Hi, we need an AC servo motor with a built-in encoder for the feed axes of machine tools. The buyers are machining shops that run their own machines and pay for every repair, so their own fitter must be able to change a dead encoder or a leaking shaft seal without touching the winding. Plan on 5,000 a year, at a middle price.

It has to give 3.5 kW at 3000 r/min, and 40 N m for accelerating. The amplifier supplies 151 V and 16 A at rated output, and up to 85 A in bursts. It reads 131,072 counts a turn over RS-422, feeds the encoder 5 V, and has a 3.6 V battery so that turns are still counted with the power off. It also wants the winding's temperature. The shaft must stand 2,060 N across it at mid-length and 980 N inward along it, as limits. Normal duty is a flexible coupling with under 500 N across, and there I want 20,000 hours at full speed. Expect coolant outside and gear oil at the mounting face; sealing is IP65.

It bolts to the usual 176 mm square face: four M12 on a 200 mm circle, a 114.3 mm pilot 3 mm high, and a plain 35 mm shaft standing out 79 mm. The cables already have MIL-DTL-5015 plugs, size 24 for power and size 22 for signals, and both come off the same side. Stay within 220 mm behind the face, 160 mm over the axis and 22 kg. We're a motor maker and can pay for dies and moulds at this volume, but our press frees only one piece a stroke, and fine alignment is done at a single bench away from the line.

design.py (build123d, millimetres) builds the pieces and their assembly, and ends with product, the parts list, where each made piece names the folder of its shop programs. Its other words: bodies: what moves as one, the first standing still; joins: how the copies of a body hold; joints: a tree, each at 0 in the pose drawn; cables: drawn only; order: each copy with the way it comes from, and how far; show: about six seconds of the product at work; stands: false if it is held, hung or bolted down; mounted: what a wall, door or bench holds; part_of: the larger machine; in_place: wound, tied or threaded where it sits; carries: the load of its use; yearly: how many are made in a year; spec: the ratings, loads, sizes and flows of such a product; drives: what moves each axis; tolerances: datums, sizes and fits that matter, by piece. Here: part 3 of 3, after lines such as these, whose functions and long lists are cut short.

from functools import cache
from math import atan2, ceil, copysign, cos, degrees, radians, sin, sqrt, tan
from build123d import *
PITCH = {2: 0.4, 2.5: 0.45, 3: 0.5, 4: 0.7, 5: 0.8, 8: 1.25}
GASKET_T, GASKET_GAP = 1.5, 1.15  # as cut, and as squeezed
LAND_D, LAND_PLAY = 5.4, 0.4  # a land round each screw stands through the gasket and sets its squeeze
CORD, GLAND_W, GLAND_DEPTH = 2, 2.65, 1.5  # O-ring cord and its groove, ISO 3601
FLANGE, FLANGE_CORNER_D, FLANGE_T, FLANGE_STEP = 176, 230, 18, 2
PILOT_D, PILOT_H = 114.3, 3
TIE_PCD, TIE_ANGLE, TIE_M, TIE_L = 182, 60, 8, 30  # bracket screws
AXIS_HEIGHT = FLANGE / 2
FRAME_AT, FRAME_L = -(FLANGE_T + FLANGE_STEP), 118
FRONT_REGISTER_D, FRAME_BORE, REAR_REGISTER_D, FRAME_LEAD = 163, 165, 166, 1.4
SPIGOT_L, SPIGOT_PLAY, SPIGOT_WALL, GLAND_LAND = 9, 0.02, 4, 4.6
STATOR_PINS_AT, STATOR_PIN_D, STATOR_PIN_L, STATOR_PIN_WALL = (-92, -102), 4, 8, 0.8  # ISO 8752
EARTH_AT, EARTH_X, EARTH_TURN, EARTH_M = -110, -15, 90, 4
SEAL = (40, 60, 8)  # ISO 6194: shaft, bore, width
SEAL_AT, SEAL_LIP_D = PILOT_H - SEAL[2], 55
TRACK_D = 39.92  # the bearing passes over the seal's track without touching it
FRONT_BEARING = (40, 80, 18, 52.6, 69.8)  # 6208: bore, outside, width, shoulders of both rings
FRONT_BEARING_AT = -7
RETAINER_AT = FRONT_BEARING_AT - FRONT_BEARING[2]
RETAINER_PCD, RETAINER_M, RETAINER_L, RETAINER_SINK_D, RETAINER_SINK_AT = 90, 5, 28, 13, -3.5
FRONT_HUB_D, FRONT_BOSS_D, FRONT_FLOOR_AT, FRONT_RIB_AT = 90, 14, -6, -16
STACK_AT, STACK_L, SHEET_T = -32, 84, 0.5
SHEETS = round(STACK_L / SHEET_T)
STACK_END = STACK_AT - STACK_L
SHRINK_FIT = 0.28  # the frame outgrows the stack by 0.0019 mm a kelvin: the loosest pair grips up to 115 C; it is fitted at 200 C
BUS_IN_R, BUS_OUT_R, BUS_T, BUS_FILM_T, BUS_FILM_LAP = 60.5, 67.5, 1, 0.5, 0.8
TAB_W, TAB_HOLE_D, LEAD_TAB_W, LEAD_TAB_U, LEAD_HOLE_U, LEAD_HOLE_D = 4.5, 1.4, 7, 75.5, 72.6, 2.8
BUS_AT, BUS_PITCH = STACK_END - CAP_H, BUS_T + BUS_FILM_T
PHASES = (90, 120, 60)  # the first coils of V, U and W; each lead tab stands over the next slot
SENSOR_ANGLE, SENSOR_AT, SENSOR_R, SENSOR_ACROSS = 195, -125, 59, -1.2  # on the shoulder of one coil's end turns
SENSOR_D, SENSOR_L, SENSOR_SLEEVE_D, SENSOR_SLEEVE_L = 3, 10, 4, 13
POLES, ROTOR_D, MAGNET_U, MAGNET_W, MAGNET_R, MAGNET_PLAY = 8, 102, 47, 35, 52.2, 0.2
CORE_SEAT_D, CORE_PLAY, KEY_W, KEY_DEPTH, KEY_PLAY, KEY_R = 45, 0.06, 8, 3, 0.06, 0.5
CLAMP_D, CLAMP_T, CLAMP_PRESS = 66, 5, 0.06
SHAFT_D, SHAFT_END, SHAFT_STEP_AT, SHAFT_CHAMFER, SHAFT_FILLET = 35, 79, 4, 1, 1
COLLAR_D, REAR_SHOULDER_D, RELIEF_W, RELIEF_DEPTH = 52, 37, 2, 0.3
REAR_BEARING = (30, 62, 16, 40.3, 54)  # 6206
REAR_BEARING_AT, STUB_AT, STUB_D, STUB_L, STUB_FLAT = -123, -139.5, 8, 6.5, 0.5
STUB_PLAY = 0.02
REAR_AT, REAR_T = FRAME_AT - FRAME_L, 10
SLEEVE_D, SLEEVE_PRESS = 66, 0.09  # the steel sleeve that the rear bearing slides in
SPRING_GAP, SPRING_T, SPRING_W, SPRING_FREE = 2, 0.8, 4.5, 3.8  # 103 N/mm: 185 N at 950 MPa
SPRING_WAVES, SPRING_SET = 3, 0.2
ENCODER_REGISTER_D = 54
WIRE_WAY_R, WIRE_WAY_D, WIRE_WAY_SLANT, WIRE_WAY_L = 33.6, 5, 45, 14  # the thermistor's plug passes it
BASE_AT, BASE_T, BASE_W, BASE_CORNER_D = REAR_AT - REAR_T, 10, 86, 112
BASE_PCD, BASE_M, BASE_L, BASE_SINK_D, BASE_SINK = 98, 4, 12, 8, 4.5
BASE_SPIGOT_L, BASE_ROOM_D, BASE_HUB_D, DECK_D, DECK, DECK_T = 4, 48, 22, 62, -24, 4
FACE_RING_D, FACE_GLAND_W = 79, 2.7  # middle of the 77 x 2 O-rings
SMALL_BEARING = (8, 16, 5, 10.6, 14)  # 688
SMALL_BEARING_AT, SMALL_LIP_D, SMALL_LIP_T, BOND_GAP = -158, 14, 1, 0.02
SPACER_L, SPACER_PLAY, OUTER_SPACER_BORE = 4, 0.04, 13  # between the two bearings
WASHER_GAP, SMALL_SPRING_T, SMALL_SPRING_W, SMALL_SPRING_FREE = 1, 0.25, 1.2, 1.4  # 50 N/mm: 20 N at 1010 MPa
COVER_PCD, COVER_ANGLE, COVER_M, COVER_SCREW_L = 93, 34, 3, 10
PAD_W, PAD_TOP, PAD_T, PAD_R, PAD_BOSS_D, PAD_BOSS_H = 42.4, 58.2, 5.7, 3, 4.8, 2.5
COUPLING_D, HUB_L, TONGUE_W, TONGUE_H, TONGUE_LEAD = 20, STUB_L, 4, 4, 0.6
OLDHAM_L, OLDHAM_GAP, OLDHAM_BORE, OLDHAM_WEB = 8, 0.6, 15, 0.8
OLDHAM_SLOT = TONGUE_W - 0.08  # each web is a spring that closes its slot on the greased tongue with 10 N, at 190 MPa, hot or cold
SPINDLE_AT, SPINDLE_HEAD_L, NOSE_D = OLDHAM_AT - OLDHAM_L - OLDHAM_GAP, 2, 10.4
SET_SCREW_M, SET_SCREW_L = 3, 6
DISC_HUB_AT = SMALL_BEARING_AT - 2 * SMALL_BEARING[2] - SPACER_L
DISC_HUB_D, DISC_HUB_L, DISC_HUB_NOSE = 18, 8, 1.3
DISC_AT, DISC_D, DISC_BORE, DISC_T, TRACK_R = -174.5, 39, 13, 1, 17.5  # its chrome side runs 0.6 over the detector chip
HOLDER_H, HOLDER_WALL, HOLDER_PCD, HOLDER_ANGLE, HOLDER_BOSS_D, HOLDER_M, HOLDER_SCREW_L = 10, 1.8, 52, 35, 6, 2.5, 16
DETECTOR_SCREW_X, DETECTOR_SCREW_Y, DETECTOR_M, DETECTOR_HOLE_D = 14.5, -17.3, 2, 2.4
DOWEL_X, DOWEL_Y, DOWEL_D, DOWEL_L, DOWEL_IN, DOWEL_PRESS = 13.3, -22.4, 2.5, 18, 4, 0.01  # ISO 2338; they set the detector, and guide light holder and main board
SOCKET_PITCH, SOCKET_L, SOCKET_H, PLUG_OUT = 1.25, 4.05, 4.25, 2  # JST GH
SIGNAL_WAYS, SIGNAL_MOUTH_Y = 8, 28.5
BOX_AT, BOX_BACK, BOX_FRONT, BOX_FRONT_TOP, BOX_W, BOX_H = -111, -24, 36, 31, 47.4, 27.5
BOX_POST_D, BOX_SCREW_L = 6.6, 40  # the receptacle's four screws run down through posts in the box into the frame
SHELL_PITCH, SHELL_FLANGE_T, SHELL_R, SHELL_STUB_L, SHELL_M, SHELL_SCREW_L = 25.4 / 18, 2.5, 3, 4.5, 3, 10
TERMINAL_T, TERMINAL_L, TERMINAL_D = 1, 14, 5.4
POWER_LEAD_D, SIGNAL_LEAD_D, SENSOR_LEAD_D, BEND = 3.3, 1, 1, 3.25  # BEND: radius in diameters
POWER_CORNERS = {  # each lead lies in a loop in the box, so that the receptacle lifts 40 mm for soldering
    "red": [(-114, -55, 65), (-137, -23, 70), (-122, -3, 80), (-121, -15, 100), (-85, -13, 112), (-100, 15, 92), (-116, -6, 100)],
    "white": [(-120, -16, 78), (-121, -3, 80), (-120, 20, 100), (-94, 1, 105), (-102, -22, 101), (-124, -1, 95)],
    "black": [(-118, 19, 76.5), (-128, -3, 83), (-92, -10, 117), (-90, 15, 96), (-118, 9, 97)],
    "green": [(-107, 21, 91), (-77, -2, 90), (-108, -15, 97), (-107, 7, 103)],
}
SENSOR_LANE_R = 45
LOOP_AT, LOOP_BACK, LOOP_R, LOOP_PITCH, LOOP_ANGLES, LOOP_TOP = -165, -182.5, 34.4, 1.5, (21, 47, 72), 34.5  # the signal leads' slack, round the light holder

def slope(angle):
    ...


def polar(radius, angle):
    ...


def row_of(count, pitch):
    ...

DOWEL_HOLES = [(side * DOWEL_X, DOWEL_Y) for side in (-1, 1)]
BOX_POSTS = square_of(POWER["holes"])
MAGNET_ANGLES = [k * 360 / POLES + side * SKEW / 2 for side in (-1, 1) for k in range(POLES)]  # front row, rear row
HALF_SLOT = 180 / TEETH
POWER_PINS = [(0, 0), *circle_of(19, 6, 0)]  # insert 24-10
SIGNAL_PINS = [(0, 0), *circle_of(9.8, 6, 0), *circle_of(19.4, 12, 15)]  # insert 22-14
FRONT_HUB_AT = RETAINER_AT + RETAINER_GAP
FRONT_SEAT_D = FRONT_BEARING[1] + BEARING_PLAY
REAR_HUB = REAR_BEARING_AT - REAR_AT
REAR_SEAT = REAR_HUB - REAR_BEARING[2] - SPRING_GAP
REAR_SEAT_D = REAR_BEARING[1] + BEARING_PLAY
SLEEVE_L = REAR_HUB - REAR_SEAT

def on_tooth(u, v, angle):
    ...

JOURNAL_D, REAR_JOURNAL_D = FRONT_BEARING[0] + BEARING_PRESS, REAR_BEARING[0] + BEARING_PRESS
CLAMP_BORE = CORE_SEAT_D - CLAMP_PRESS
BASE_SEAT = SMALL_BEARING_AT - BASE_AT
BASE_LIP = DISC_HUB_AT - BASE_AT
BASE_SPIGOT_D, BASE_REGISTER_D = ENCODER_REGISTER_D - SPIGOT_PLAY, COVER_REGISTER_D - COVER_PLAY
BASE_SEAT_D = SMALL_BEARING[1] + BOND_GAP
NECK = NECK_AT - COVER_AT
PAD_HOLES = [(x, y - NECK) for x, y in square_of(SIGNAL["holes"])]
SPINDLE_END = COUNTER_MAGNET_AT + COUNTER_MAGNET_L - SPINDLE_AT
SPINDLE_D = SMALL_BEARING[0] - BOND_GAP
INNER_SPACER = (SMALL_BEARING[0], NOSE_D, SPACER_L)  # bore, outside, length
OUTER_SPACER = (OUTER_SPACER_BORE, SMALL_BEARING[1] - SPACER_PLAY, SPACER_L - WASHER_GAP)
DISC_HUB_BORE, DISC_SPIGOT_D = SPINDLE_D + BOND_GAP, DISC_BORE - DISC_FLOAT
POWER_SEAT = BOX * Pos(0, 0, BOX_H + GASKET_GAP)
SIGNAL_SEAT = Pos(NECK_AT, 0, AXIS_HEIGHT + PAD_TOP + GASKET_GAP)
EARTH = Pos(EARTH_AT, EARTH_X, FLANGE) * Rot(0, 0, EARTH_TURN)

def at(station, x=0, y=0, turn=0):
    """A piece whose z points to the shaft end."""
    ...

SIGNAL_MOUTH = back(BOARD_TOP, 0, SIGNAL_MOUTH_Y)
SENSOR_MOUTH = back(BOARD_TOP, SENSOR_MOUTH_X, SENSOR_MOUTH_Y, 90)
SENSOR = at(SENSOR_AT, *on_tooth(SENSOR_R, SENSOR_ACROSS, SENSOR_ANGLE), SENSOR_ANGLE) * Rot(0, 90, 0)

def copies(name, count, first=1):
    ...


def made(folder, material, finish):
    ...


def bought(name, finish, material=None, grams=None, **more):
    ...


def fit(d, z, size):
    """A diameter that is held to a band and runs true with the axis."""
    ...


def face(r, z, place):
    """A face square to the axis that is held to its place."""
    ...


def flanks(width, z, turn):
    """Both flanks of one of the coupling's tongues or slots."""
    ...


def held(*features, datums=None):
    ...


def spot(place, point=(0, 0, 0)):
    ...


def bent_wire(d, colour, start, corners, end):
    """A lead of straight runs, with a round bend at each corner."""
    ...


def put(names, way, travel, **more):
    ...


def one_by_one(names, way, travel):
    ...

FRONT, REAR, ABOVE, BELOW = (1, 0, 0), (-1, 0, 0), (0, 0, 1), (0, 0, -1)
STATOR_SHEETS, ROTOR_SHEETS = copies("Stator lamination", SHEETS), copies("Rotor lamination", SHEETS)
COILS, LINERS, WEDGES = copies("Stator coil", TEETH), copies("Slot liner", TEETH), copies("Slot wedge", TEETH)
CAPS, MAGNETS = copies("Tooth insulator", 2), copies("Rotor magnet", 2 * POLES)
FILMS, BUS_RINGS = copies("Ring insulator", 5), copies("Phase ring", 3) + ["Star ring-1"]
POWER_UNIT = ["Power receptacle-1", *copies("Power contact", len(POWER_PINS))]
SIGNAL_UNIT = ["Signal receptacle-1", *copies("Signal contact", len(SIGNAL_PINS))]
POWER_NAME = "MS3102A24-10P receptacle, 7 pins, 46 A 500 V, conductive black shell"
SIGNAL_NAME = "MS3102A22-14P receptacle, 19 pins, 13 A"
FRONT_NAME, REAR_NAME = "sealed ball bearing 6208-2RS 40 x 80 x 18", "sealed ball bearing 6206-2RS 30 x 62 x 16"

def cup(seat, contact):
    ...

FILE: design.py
def phase_lead(colour, angle, contact):
    """From the hole in a phase ring's lead tab through the grommet to its solder cup."""
    tab = at(BUS_AT - (PHASES.index(angle) + 1) * BUS_PITCH + BUS_T, *polar(LEAD_HOLE_U, angle + HALF_SLOT))
    return bent_wire(POWER_LEAD_D, colour, spot(tab), POWER_CORNERS[colour], cup(POWER_SEAT, POWER_PINS[contact]))


def signal_lead(colour, way, contact):
    """From its solder cup to the plug, by a loop that lets the cover come off."""
    plug = spot(SIGNAL_MOUTH, (row_of(SIGNAL_WAYS, SOCKET_PITCH)[way], PLUG_OUT, SOCKET_H / 2))
    side, inward = 1 if plug.Y > 0 else -1, LOOP_PITCH * min(way, SIGNAL_WAYS - 1 - way)
    arc = [polar(LOOP_R, 90 - side * angle) for angle in (*LOOP_ANGLES[:-1], LOOP_ANGLES[-1] - degrees(inward / LOOP_R))]
    corners = [*[(LOOP_AT - inward, y, z) for y, z in arc], *[(LOOP_BACK + inward, y, z) for y, z in arc[::-1]], (plug.X + SIGNAL_LEAD_D, plug.Y, LOOP_TOP + inward)]
    return bent_wire(SIGNAL_LEAD_D, colour, cup(SIGNAL_SEAT, SIGNAL_PINS[contact]), corners, plug)


def sensor_lead(colour, side):
    """Out of the sleeve, inward behind the rotor, and through bracket and base to the plug."""
    start = spot(SENSOR, (0, side * 0.55, SENSOR_SLEEVE_L - SENSOR_L - 1))
    plug = spot(SENSOR_MOUTH, (side * SOCKET_PITCH / 2, PLUG_OUT, SOCKET_H / 2))
    lane = lambda r, station, across=0: (station, *on_tooth(r, across + side * 0.55, SENSOR_ANGLE))
    slant = BASE_AT + (SENSOR_LANE_R - WIRE_WAY_R) / slope(WIRE_WAY_SLANT)
    corners = [lane(SENSOR_LANE_R, start.X, SENSOR_ACROSS), lane(SENSOR_LANE_R, slant), lane(WIRE_WAY_R, BASE_AT), lane(WIRE_WAY_R, plug.X)]
    return bent_wire(SENSOR_LEAD_D, colour, start, corners, plug)


product = {
    "name": "AC servo motor 3.5 kW with optical encoder",
    "yearly": 5000,
    "part_of": "feed axis of a machine tool",
    "stands": False,
    "mounted": ["Front bracket-1"],
    "pieces": {
        # The flange's face, the pilot, all seats, the earth point, the box's lands and the spots under them are masked and stay bare metal; each piece has one finish here
        "Frame": made("frame", "aluminium 6063-T6", "black paint"),
        "Front bracket": made("front_bracket", "aluminium A356", "black paint"),
        "Rear bracket": made("rear_bracket", "aluminium A356", "black paint"),
        "Connector box": made("connector_box", "aluminium A380", "black paint"),
        "Encoder base": made("encoder_base", "aluminium A380", "black paint"),
        "Encoder cover": made("encoder_cover", "aluminium A380", "#202326 paint"),
        "Rating label": made("rating_label", "PET", "#d4d4d2 plastic"),  # metallised and printed
        "Bearing retainer": made("bearing_retainer", "structural steel S355", "zinc steel"),
        "Stator lamination": made("stator_lamination", "electrical steel M400-50A", "steel"),
        "Bearing sleeve": made("bearing_sleeve", "steel C45", "steel"),
        "Slot liner": made("slot_liner", "PET", "#efe9d6 plastic"),  # class F laminate of aramid paper and polyester film
        "Slot wedge": made("slot_wedge", "PPS-GF40", "#cdb98f plastic"),
        "Tooth insulator": made("tooth_insulator", "PPS-GF40", "#cdb98f plastic"),
        "Phase ring": made("phase_ring", "copper", "tin"),
        "Star ring": made("star_ring", "copper", "tin"),
        "Ring insulator": made("ring_insulator", "PET", "#efe9d6 plastic"),  # class F laminate of polyester fleece and film
        "Shaft": made("shaft", "steel C45", "steel"),
        "Rotor lamination": made("rotor_lamination", "electrical steel M400-50A", "steel"),
        "Clamp ring": made("clamp_ring", "steel C45", "steel"),
        "Lead grommet": made("lead_grommet", "silicone", "black rubber"),
        "Box gasket": made("box_gasket", "rubber NBR", "black rubber"),
        "Power gasket": made("power_gasket", "rubber NBR", "black rubber"),
        "Signal gasket": made("signal_gasket", "rubber NBR", "black rubber"),
        "Coupling hub": made("coupling_hub", "stainless steel 303", "stainless steel"),
        "Coupling disc": made("coupling_disc", "phosphor bronze", "bronze"),
        "Encoder shaft": made("encoder_shaft", "stainless steel 303", "stainless steel"),
        "Inner spacer": made("inner_spacer", "stainless steel 303", "stainless steel"),
        "Outer spacer": made("outer_spacer", "stainless steel 303", "stainless steel"),
        "Disc hub": made("disc_hub", "stainless steel 303", "stainless steel"),
        "Light holder": made("light_holder", "PBT-GF30", "black plastic"),
        "Main board": made("main_board", "FR4", "green plastic"),
        "Detector board": made("detector_board", "FR4", "green plastic"),
        # Wire and tape are bought on the reel, and wound here; the magnets are magnetised after banding
        "Stator coil": bought("enamelled copper winding wire 1.18 mm class F, 45 turns wound on the tooth", "copper", "copper", 106),
        "Rotor magnet": bought("sintered NdFeB N38SH loaf magnet 42 x 35 x 5.2", "nickel", "NdFeB", 47),
        "Magnet band": bought("glass-fibre banding tape, resin impregnated", "#c9c08a plastic", "glass-fibre tape", 20),
        "Thermistor": bought("NTC winding thermistor 10k, 180 C, in an aramid and polyester shrink sheath with double-insulated leads, tested at 4 kV", "white plastic", "PET", 0.2),
        "Thermistor sleeve": bought("closed-end insulating sleeve 3 x 4, acrylic on glass braid, 4 kV, class F", "#b5651d plastic", "glass-fibre braid", 0.1),
        "Front bearing inner ring": bought(FRONT_NAME, "steel", "bearing steel 100Cr6", 110),
        "Front bearing outer ring": bought(FRONT_NAME, "steel", "bearing steel 100Cr6", 260),
        "Rear bearing inner ring": bought(REAR_NAME, "steel", "bearing steel 100Cr6", 60),
        "Rear bearing outer ring": bought(REAR_NAME, "steel", "bearing steel 100Cr6", 140),
        "Encoder bearing inner ring": {"bought": "BEARING 688"},
        "Encoder bearing outer ring": {"bought": "BEARING 688"},
        "Circlip": bought("circlip DIN 471 40 x 1.75", "blackened steel", "spring steel", 6, flexible=True),
        "Wave spring": bought(f"wave spring washer for a 62 mm bearing, {SPRING_WAVES} waves, {SPRING_T} x {SPRING_W}, free height {SPRING_FREE}, 103 N/mm",
                              "blackened steel", "spring steel", 5, flexible=True),
        "Encoder wave spring": bought(f"wave spring washer for a 16 mm bearing, {SPRING_WAVES} waves, {SMALL_SPRING_T} x {SMALL_SPRING_W}, free height {SMALL_SPRING_FREE}, 50 N/mm",
                                      "blackened steel", "spring steel", 0.1, flexible=True),
        "Oil seal": bought("shaft seal TC 40 x 60 x 8", "black rubber", "rubber FKM", 22),
        "Front O-ring": {"bought": f"ORING {FRONT_REGISTER_D - 2 * GLAND_DEPTH:g}x{CORD}", "material": "rubber FKM"},
        "Rear O-ring": {"bought": f"ORING {REAR_REGISTER_D - 2 * GLAND_DEPTH:g}x{CORD}", "material": "rubber FKM"},
        "Encoder O-ring": {"bought": f"ORING {FACE_RING_D - CORD}x{CORD}", "material": "rubber FKM"},
        "Power receptacle": bought(POWER_NAME, "black paint", "aluminium", 48),
        "Power contact": bought(POWER_NAME, "silver", "brass", 2.6),
        "Signal receptacle": bought(SIGNAL_NAME, "#202326 paint", "aluminium", 38),
        "Signal contact": bought(SIGNAL_NAME, "silver", "brass", 0.4),
        "Earth terminal": bought("crimp ring terminal M4, 4 mm2", "tin", "copper", 1.5),
        "Code disc": bought("glass encoder code disc 39 mm, 1024 lines with nonius tracks", "clear", "glass", 2.7),
        "Infrared LED": bought("collimated encoder LED 850 nm 50 mA, TO-46 can with lens, parallel beam, 125 C", "nickel", "steel", 0.3),
        "Turn counter magnet": bought("NdFeB N35SH encoder magnet 8 x 2.5, magnetised across", "nickel", "NdFeB", 0.9),
        "Detector dowel": {"bought": f"ISO2338 {DOWEL_D}x{DOWEL_L}"},
        "Pin strip": bought("board stacking pin header 1 x 16, 1.27 mm", "gold", "brass", 0.6),
        "Pin socket": bought("socket strip 1 x 16, 1.27 mm", "black plastic", "PA6", 0.6),
        "Signal socket": bought("JST SM08B-GHS-TB socket", "#e8e2cf plastic", "PA6", 0.3),
        "Signal plug": bought("JST GHR-08V-S plug", "white plastic", "PA6", 0.2),
        "Thermistor socket": bought("JST SM02B-GHS-TB socket", "#e8e2cf plastic", "PA6", 0.1),
        "Thermistor plug": bought("JST GHR-02V-S plug", "white plastic", "PA6", 0.1),
        "Stator pin": bought(f"slotted spring pin ISO 8752 {STATOR_PIN_D} x {STATOR_PIN_L}", "blackened steel", "spring steel", 0.5),
        "Bracket screw": bought(f"ISO4762 M{TIE_M}x{TIE_L}", "black paint"),
        "Bracket spring washer": bought("spring lock washer DIN 7980 M8", "black paint", "spring steel", 1.2),
        "Retainer screw with thread lock": bought(f"ISO4762 M{RETAINER_M}x{RETAINER_L}", "blackened steel"),  # this length is sold under DIN 912
        "Sealing washer": bought("sealing washer DIN 7603 A 5 x 9", "aluminium", "aluminium", 0.1),
        "Wire sleeve": bought("slit silicone cable bush 2.4 x 5", "black rubber", "silicone", 0.1),
        "Earth screw": {"bought": f"ISO4762 M{EARTH_M}x8"},
        "Earth spring washer": bought("spring lock washer DIN 7980 M4", "zinc steel", "spring steel", 0.2),
        "Base screw with thread lock": bought(f"ISO4762 M{BASE_M}x{BASE_L}", "blackened steel"),
        "Hub set screw with thread lock": {"bought": f"ISO4026 M{SET_SCREW_M}x{SET_SCREW_L}"},
        "Detector screw with thread lock": {"bought": f"ISO7045 M{DETECTOR_M}x5"},
        "Board screw with thread lock": {"bought": f"ISO7045 M{HOLDER_M}x{HOLDER_SCREW_L}"},
        "Power receptacle screw": bought(f"pan head screw DIN 7985 M{SHELL_M} x {BOX_SCREW_L}, with a sealing patch on its thread", "black paint", "steel", 2.1,
                                         threads=[{"male": True, "d": SHELL_M, "pitch": PITCH[SHELL_M], "from": [0, 0, 0], "to": [0, 0, -BOX_SCREW_L]}]),
        "Signal receptacle screw": bought(f"ISO7045 M{SHELL_M}x{SHELL_SCREW_L}", "nickel"),
        "Cover screw": bought(f"ISO7045 M{COVER_M}x{COVER_SCREW_L}", "nickel"),
        "Earthing washer": bought("serrated lock washer DIN 6798 A M3", "blackened steel", "spring steel", 0.06),
        "Bright washer": bought("ISO7089 M3", "nickel"),
        "Black spring washer": bought("spring lock washer DIN 7980 M3", "black paint", "spring steel", 0.1),
        "Bright spring washer": bought("spring lock washer DIN 7980 M3", "nickel", "spring steel", 0.1),
    },

    "bodies": {
        "stator": ["Frame-1"],
        # The coupling disc also slides up to 0.05 mm along its tongues in each turn
        "rotor": ["Shaft-1", *ROTOR_SHEETS, "Clamp ring-1", *MAGNETS, "Magnet band-1", "Front bearing inner ring-1", "Circlip-1", "Rear bearing inner ring-1",
                  "Coupling hub-1", "Hub set screw with thread lock-1", "Coupling disc-1", "Encoder shaft-1", *copies("Encoder bearing inner ring", 2),
                  "Inner spacer-1", "Disc hub-1", "Turn counter magnet-1", "Code disc-1"],
    },
    "joins": [
        # The strip comes coated with a bonding varnish, and each stack is baked under pressure
        *[[a, b, "glue"] for sheets in (STATOR_SHEETS, ROTOR_SHEETS) for a, b in zip(sheets, sheets[1:])],
        # The whole stack is shrunk in
        *[[sheet, "Frame-1", "press"] for sheet in STATOR_SHEETS],
        *[[name, "Frame-1", "press"] for name in copies("Stator pin", 2)],
        *[[liner, STATOR_SHEETS[SHEETS // 2], "glue"] for liner in LINERS],
        *[[wedge, liner, "glue"] for wedge, liner in zip(WEDGES, LINERS)],
        *[[cap, STATOR_SHEETS[-k], "glue"] for k, cap in enumerate(CAPS)],
        *[[coil, cap, "glue"] for coil in COILS for cap in CAPS],
        *[[FILMS[0], coil, "glue"] for coil in COILS[::3]],
        *[[bus, FILMS[k + side], "glue"] for k, bus in enumerate(BUS_RINGS) for side in (0, 1)],
        *[[coil, BUS_RINGS[k % 3], "solder"] for k, coil in enumerate(COILS)],
        *[[coil, "Star ring-1", "solder"] for coil in COILS],
        ["Thermistor-1", "Thermistor sleeve-1", "glue"],
        ["Thermistor sleeve-1", COILS[SENSOR_ANGLE // 30], "glue"],
        ["Rating label-1", "Frame-1", "glue"],
        [ROTOR_SHEETS[0], "Shaft-1", "glue"],
        ["Clamp ring-1", "Shaft-1", "press"],
        *[[magnet, ROTOR_SHEETS[(k // POLES * 2 + 1) * SHEETS // 4], "glue"] for k, magnet in enumerate(MAGNETS)],
        *[["Magnet band-1", magnet, "glue"] for magnet in MAGNETS],
        ["Front bearing inner ring-1", "Shaft-1", "press"],
        ["Rear bearing inner ring-1", "Shaft-1", "press"],
        ["Oil seal-1", "Front bracket-1", "press"],
        ["Bearing sleeve-1", "Rear bracket-1", "press"],
        ["Wire sleeve-1", "Encoder base-1", "press"],
        *[[name, "Encoder base-1", "press"] for name in copies("Detector dowel", 2)],
        # The hub clamps both inner rings on their spacer, and the wave spring holds the outer rings apart while their adhesive cures
        *[[name, "Encoder base-1", "glue"] for name in copies("Encoder bearing outer ring", 2)],
        *[[name, "Encoder shaft-1", "glue"] for name in copies("Encoder bearing inner ring", 2)],
        ["Inner spacer-1", "Encoder shaft-1", "glue"],
        ["Disc hub-1", "Encoder shaft-1", "glue"],
        ["Turn counter magnet-1", "Disc hub-1", "glue"],
        ["Code disc-1", "Disc hub-1", "glue"],
        ["Pin strip-1", "Detector board-1", "solder"],
        *[[name, "Main board-1", "solder"] for name in ("Pin socket-1", "Infrared LED-1", "Signal socket-1", "Thermistor socket-1")],
        ["Signal plug-1", "Signal socket-1", "snap"],
        ["Thermistor plug-1", "Thermistor socket-1", "snap"],
    ],
    "joints": [{"name": "shaft", "type": "hinge", "on": "stator", "moves": "rotor", "at": [RETAINER_AT, 0, AXIS_HEIGHT], "axis": FRONT}],
    "drives": [{"joint": "shaft", "by": ["Stator coil-1", "Rotor magnet-1"], "rated": 11.1, "peak": 40, "speed": 18000, "brake": False}],
    # Rails, all from the amplifier in the machine's cabinet, which also holds the fuses, the contactor and the stop circuit:
    #   U, V, W: 151 V, 16 A rated, 33 A at stall, 85 A peak; power receptacle, three 4 mm2 leads, phase rings, four coils side by side on each, star ring.
    #   Earth: power receptacle, 4 mm2 lead, ring terminal on its own screw in the frame. Shell, box and frame are bonded metal to metal at four bare lands,
    #     and by the four steel screws on their serrated washers.
    #   +5 V (4.6 at least), 0.15 A: signal receptacle, plug, a MOSFET against reversed supply, main board; from there the detector board by the pin strip,
    #     the LED from the converter's light control, and 3.3 V for the controller and the transceiver.
    #   3.6 V from a cell in the amplifier: signal receptacle, plug, a blocking diode, the Hall turn counter alone, which goes on counting with the amplifier off.
    #   Data and request pairs (RS-422): signal receptacle, plug, the main board's transceiver. The shield ends on a bleed resistor there.
    #   Winding thermistor, with reinforced insulation: two wires, plug, a series resistor, an analogue input of the main board's controller.
    "cables": [
        phase_lead("red", PHASES[1], 5), phase_lead("white", PHASES[0], 4), phase_lead("black", PHASES[2], 3),
        bent_wire(POWER_LEAD_D, "green", spot(EARTH, (TERMINAL_L, 0, TERMINAL_D / 2)), POWER_CORNERS["green"], cup(POWER_SEAT, POWER_PINS[2])),
        *[signal_lead(colour, way, contact) for way, (colour, contact) in enumerate(
            (("red", 8), ("black", 2), ("blue", 9), ("white", 10), ("yellow", 15), ("brown", 16), ("orange", 6), ("green", 17)))],
        sensor_lead("yellow", -1), sensor_lead("blue", 1),
    ],
    "order": [
        {"group": "front end", "steps": [
            {"put": ["Front bracket-1"]}, put("Front O-ring-1", REAR, 10), put(["Front bearing inner ring-1", "Front bearing outer ring-1"], REAR, 30), put("Bearing retainer-1", REAR, 15),
            put(copies("Sealing washer", 4), FRONT, 12), put(copies("Retainer screw with thread lock", 4), FRONT, 35)]},
        {"group": "rear end", "steps": [{"put": ["Rear bracket-1"]}, put("Bearing sleeve-1", FRONT, 25), put("Rear O-ring-1", FRONT, 20), put("Wave spring-1", FRONT, 25)]},
        {"group": "winding sensor", "steps": [{"put": ["Thermistor sleeve-1"]}, put("Thermistor-1", (0, *polar(-1, SENSOR_ANGLE)), 15)]},
        {"group": "detector", "steps": [{"put": ["Detector board-1"]}, put("Pin strip-1", REAR, 10)]},
        {"group": "signal board", "steps": [{"put": ["Main board-1"]}, put(["Signal socket-1", "Thermistor socket-1"], REAR, 10), put(["Infrared LED-1", "Pin socket-1"], FRONT, 10)]},
        {"group": "encoder", "steps": [
            {"put": ["Encoder base-1"]}, put(copies("Detector dowel", 2), REAR, 10),
            put(["Encoder bearing inner ring-1", "Encoder bearing outer ring-1"], FRONT, 35),
            put("Outer spacer-1", FRONT, 30), put("Inner spacer-1", FRONT, 30), put("Encoder wave spring-1", FRONT, 30),
            put(["Encoder bearing inner ring-2", "Encoder bearing outer ring-2"], FRONT, 30),
            put("Encoder shaft-1", FRONT, 40), put("Disc hub-1", REAR, 18), put("Turn counter magnet-1", REAR, 10),
            put("@detector", REAR, 18), put(copies("Detector screw with thread lock", 2), REAR, 20),
            # The disc is turned under a microscope and nudged until its tracks run true within 0.005, and its adhesive is then cured by light
            put("Code disc-1", REAR, 15), put("Light holder-1", REAR, 20), put("@signal board", REAR, 12),
            put(copies("Board screw with thread lock", 4), REAR, 25), put("Encoder O-ring-1", FRONT, 10)]},
        {"group": "encoder lid", "steps": [
            {"put": ["Encoder cover-1"]}, put("Signal gasket-1", ABOVE, 10), put(SIGNAL_UNIT, ABOVE, 20),
            put(copies("Bright washer", 4), ABOVE, 25), put(copies("Bright spring washer", 4), ABOVE, 25), put(copies("Signal receptacle screw", 4), ABOVE, 35)]},
        {"group": "wound stator", "steps": [
            {"put": [STATOR_SHEETS[0]]}, *one_by_one(STATOR_SHEETS[1:], REAR, 5),
            put(CAPS[0], FRONT, 10), put(LINERS, REAR, 95), put(CAPS[1], REAR, 10),
            {"put": COILS, "in_place": "wound"}, put(WEDGES, REAR, 105), put("@winding sensor", REAR, 10),
            *[put(name, REAR, 12) for pair in zip(FILMS, BUS_RINGS) for name in pair], put(FILMS[-1], REAR, 12)]},
        {"group": "rotor", "steps": [
            {"put": ["Shaft-1"]}, *one_by_one(ROTOR_SHEETS, REAR, 120), put("Clamp ring-1", REAR, 40),
            *[put(name, (0, *polar(1, a)), 15) for name, a in zip(MAGNETS, MAGNET_ANGLES)],
            {"put": ["Magnet band-1"], "in_place": "wound"},
            put(["Rear bearing inner ring-1", "Rear bearing outer ring-1"], REAR, 30),
            put("Coupling hub-1", REAR, 12), put("Hub set screw with thread lock-1", ABOVE, 10),
            # The front end is pressed on by its bearing's inner ring, with a tube through the seal's bore
            put("@front end", FRONT, 115), put("Circlip-1", FRONT, 90)]},
        {"put": ["Frame-1"]},
        # The frame is heated to 200 C, which opens its bore by 0.69; the stack's notch runs over the pins
        put(copies("Stator pin", 2), ABOVE, 12), put("@wound stator", REAR, 125), put("Lead grommet-1", ABOVE, 12),
        put("@rotor", FRONT, 135),
        put(copies("Bracket spring washer", 4), FRONT, 15), put(copies("Bracket screw", 4), FRONT, 45),
        put("@rear end", REAR, 30),
        put(copies("Bracket spring washer", 4, 5), REAR, 10), put(copies("Bracket screw", 4, 5), REAR, 35),
        put("Oil seal-1", FRONT, 90),
        put("Earth terminal-1", ABOVE, 10), put("Earth spring washer-1", ABOVE, 10), put("Earth screw-1", ABOVE, 12),
        put("Box gasket-1", ABOVE, 12), put("Connector box-1", ABOVE, 15),
        # The four leads are soldered and sleeved with the receptacle 40 mm over the box, and then curl into it; leads have no steps here
        put("Power gasket-1", ABOVE, 10), put(POWER_UNIT, ABOVE, 20),
        put(copies("Earthing washer", 4), ABOVE, 25), put(copies("Black spring washer", 4), ABOVE, 25), put(copies("Power receptacle screw", 4), ABOVE, 65),
        # The thermistor's plug is passed through bracket and base, and the slit bush goes round its wires. The encoder's zero is stored with the rotor held by a current.
        put("Coupling disc-1", REAR, 15), put("@encoder", REAR, 20), put(copies("Base screw with thread lock", 4), REAR, 45),
        put("Wire sleeve-1", REAR, 30), put("Thermistor plug-1", (0, -1, 0), 8), put("Signal plug-1", ABOVE, 8),
        put("Encoder O-ring-2", REAR, 35), put("@encoder lid", REAR, 45),
        put(copies("Bright washer", 4, 5), REAR, 40), put(copies("Bright spring washer", 4, 5), REAR, 40), put(copies("Cover screw", 4), REAR, 50),
        put("Rating label-1", (0, -1, 0), 10),
    ],
    "show": [{"move": {"shaft": 90}, "seconds": 1}, {"move": {"shaft": -90}, "seconds": 1}, {"move": {"shaft": 1440}, "seconds": 4, "steady": True}],
    "tolerances": {
        "Frame": held(fit(FRONT_REGISTER_D, -SPIGOT_L, "H6"), fit(FRAME_BORE, -FRAME_L / 2, "H7"), fit(REAR_REGISTER_D, SPIGOT_L / 2 - FRAME_L, "H6"), face(FLANGE / 2 - 2, -FRAME_L, 0.05),
                      datums=[[0, FLANGE / 2 - 2, 0], [0, -FRONT_REGISTER_D / 2, -SPIGOT_L]]),
        "Front bracket": held(fit(PILOT_D, PILOT_H / 2, "h6"), fit(FRONT_SEAT_D, FRONT_BEARING_AT - 9, "JS6"), fit(SEAL[1], SEAL_AT / 2, "H8"),
                              fit(FRONT_REGISTER_D - SPIGOT_PLAY, FRAME_AT - GLAND_LAND / 2, "js6"),
                              face(FRONT_BEARING[1] / 2 - 3, FRONT_BEARING_AT, 0.03), face(FRONT_HUB_D / 2 - 2, FRONT_HUB_AT, 0.03),
                              datums=[[0, FLANGE / 2 - 2, FRAME_AT], [0, (SPIGOT_PLAY - FRONT_REGISTER_D) / 2, FRAME_AT - GLAND_LAND / 2]]),
        "Rear bracket": held(fit(REAR_REGISTER_D - SPIGOT_PLAY, GLAND_LAND / 2, "js6"), fit(SLEEVE_D, REAR_HUB / 2, "H6"), fit(ENCODER_REGISTER_D, REAR_SEAT - 3, "H6"),
                             face(REAR_BEARING[1] / 2 - 2, REAR_SEAT, 0.05), face(FACE_RING_D / 2, -REAR_T, 0.05),
                             datums=[[0, FLANGE / 2 - 2, 0], [0, (SPIGOT_PLAY - REAR_REGISTER_D) / 2, GLAND_LAND / 2]]),
        "Bearing sleeve": held(fit(SLEEVE_D + SLEEVE_PRESS, SLEEVE_L / 2, "js6"), fit(REAR_SEAT_D, SLEEVE_L / 2, "JS6")),
        "Stator lamination": held({"at": [*polar((FRAME_BORE + SHRINK_FIT) / 2, 45), SHEET_T / 2], "size": [-0.06, 0.06]}),
        "Shaft": held(fit(SHAFT_D, SHAFT_END / 2, [0, 0.01]), fit(TRACK_D, 0, "h8"), fit(JOURNAL_D, FRONT_BEARING_AT - 8, "js5"), fit(REAR_JOURNAL_D, REAR_BEARING_AT - 8, "js5"),
                      fit(CORE_SEAT_D, STACK_END, "js5"), fit(STUB_D - STUB_PLAY, STUB_AT - STUB_L / 2, "js7"),
                      face(REAR_SHOULDER_D / 2 - 1, REAR_BEARING_AT, 0.1), face(COUPLING_D / 2 - 2, STUB_AT, 0.1),
                      datums=[[0, -COLLAR_D / 2 + 2, RETAINER_AT], [0, -JOURNAL_D / 2, FRONT_BEARING_AT - 8]]),
        "Clamp ring": held(fit(CLAMP_BORE, CLAMP_T / 2, "H7")),
        "Connector box": held(*[{"at": [x + LAND_D / 2 - 0.5, y, z], "place": 0.05} for x, y in BOX_POSTS for z in (-GASKET_GAP, BOX_H + GASKET_GAP)], face(BOX_W / 2 - 2, BOX_H, 0.05),
                              datums=[[0, 1 - BOX_W / 2, 0]]),
        "Encoder cover": held(*[{"at": [x + LAND_D / 2 - 0.5, PAD_TOP + GASKET_GAP, -y], "place": 0.05} for x, y in PAD_HOLES], {"at": [PAD_W / 2 - 2, PAD_TOP, NECK], "place": 0.05}),
        "Coupling hub": held(*flanks(TONGUE_W, -HUB_L - TONGUE_H / 2, 0), fit(STUB_D, -HUB_L / 2, "H7"), face(COUPLING_D / 2 - 2, -HUB_L, 0.05), datums=[[0, -COUPLING_D / 2 + 2, 0]]),
        "Coupling disc": held(*flanks(OLDHAM_SLOT, -TONGUE_H / 2, 0), *flanks(OLDHAM_SLOT, TONGUE_H / 2 - OLDHAM_L, 90),
                              {"at": [COUPLING_D / 2 - 1, 0, -OLDHAM_L], "place": 0.05}, datums=[[0, 1 - COUPLING_D / 2, 0]]),
        "Encoder shaft": held(*flanks(TONGUE_W, TONGUE_H / 2, 90), fit(SPINDLE_D, SPINDLE_END / 2, "js6"), {"at": [COUPLING_D / 2 - 2, 0, 0], "place": 0.05},
                              datums=[[0, 0.5 - NOSE_D / 2, SMALL_BEARING_AT - SPINDLE_AT]]),
        "Encoder base": held(fit(BASE_SPIGOT_D, BASE_SPIGOT_L / 2, "js6"), fit(BASE_SEAT_D, BASE_SEAT - SMALL_BEARING[2], "JS7"),
                             face(SMALL_LIP_D / 2 + 0.5, BASE_LIP, 0.05),
                             *[{"at": [x, y, DECK + DOWEL_IN / 2], "d": DOWEL_D - DOWEL_PRESS, "size": "JS7", "position": 0.04} for x, y in DOWEL_HOLES],
                             datums=[[0, -BASE_W / 2 + 1, 0], [0, -BASE_SPIGOT_D / 2, BASE_SPIGOT_L / 2]]),
        "Inner spacer": held(fit(INNER_SPACER[0], SPACER_L / 2, "H7"), face(NOSE_D / 2 - 0.6, SPACER_L, 0.02), datums=[[0, 0.6 - NOSE_D / 2, 0]]),
        "Outer spacer": held(fit(OUTER_SPACER[1], OUTER_SPACER[2] / 2, "h8"), face(SMALL_LIP_D / 2, OUTER_SPACER[2], 0.02), datums=[[0, -SMALL_LIP_D / 2, 0]]),
        "Disc hub": held(fit(DISC_HUB_BORE, -DISC_HUB_L / 2, "H7"), fit(DISC_SPIGOT_D, 1 - DISC_HUB_L, "h9"), face(DISC_HUB_D / 2 - 1, DISC_AT - DISC_HUB_AT, 0.03),
                         datums=[[0, 0.5 - NOSE_D / 2, 0], [0, -DISC_HUB_BORE / 2, -DISC_HUB_L / 2]]),
    },
    "carries": [{"on": ["Shaft-1"], "newtons": 2060}],
    "spec": {
        "size": [271, 176, 229], "grams": 19000, "volts": 151, "watts": 3500, "ip": 65, "rpm": 3000,
        "mates": [["Front bracket-1", "PCD 200"]],
        "loads": [{"on": "Shaft-1", "newtons": 2060, "way": BELOW, "at": [SHAFT_END / 2, 0, AXIS_HEIGHT]},
                  {"on": "Shaft-1", "newtons": 980, "way": REAR, "at": [SHAFT_END, 0, AXIS_HEIGHT]}],
    },
}
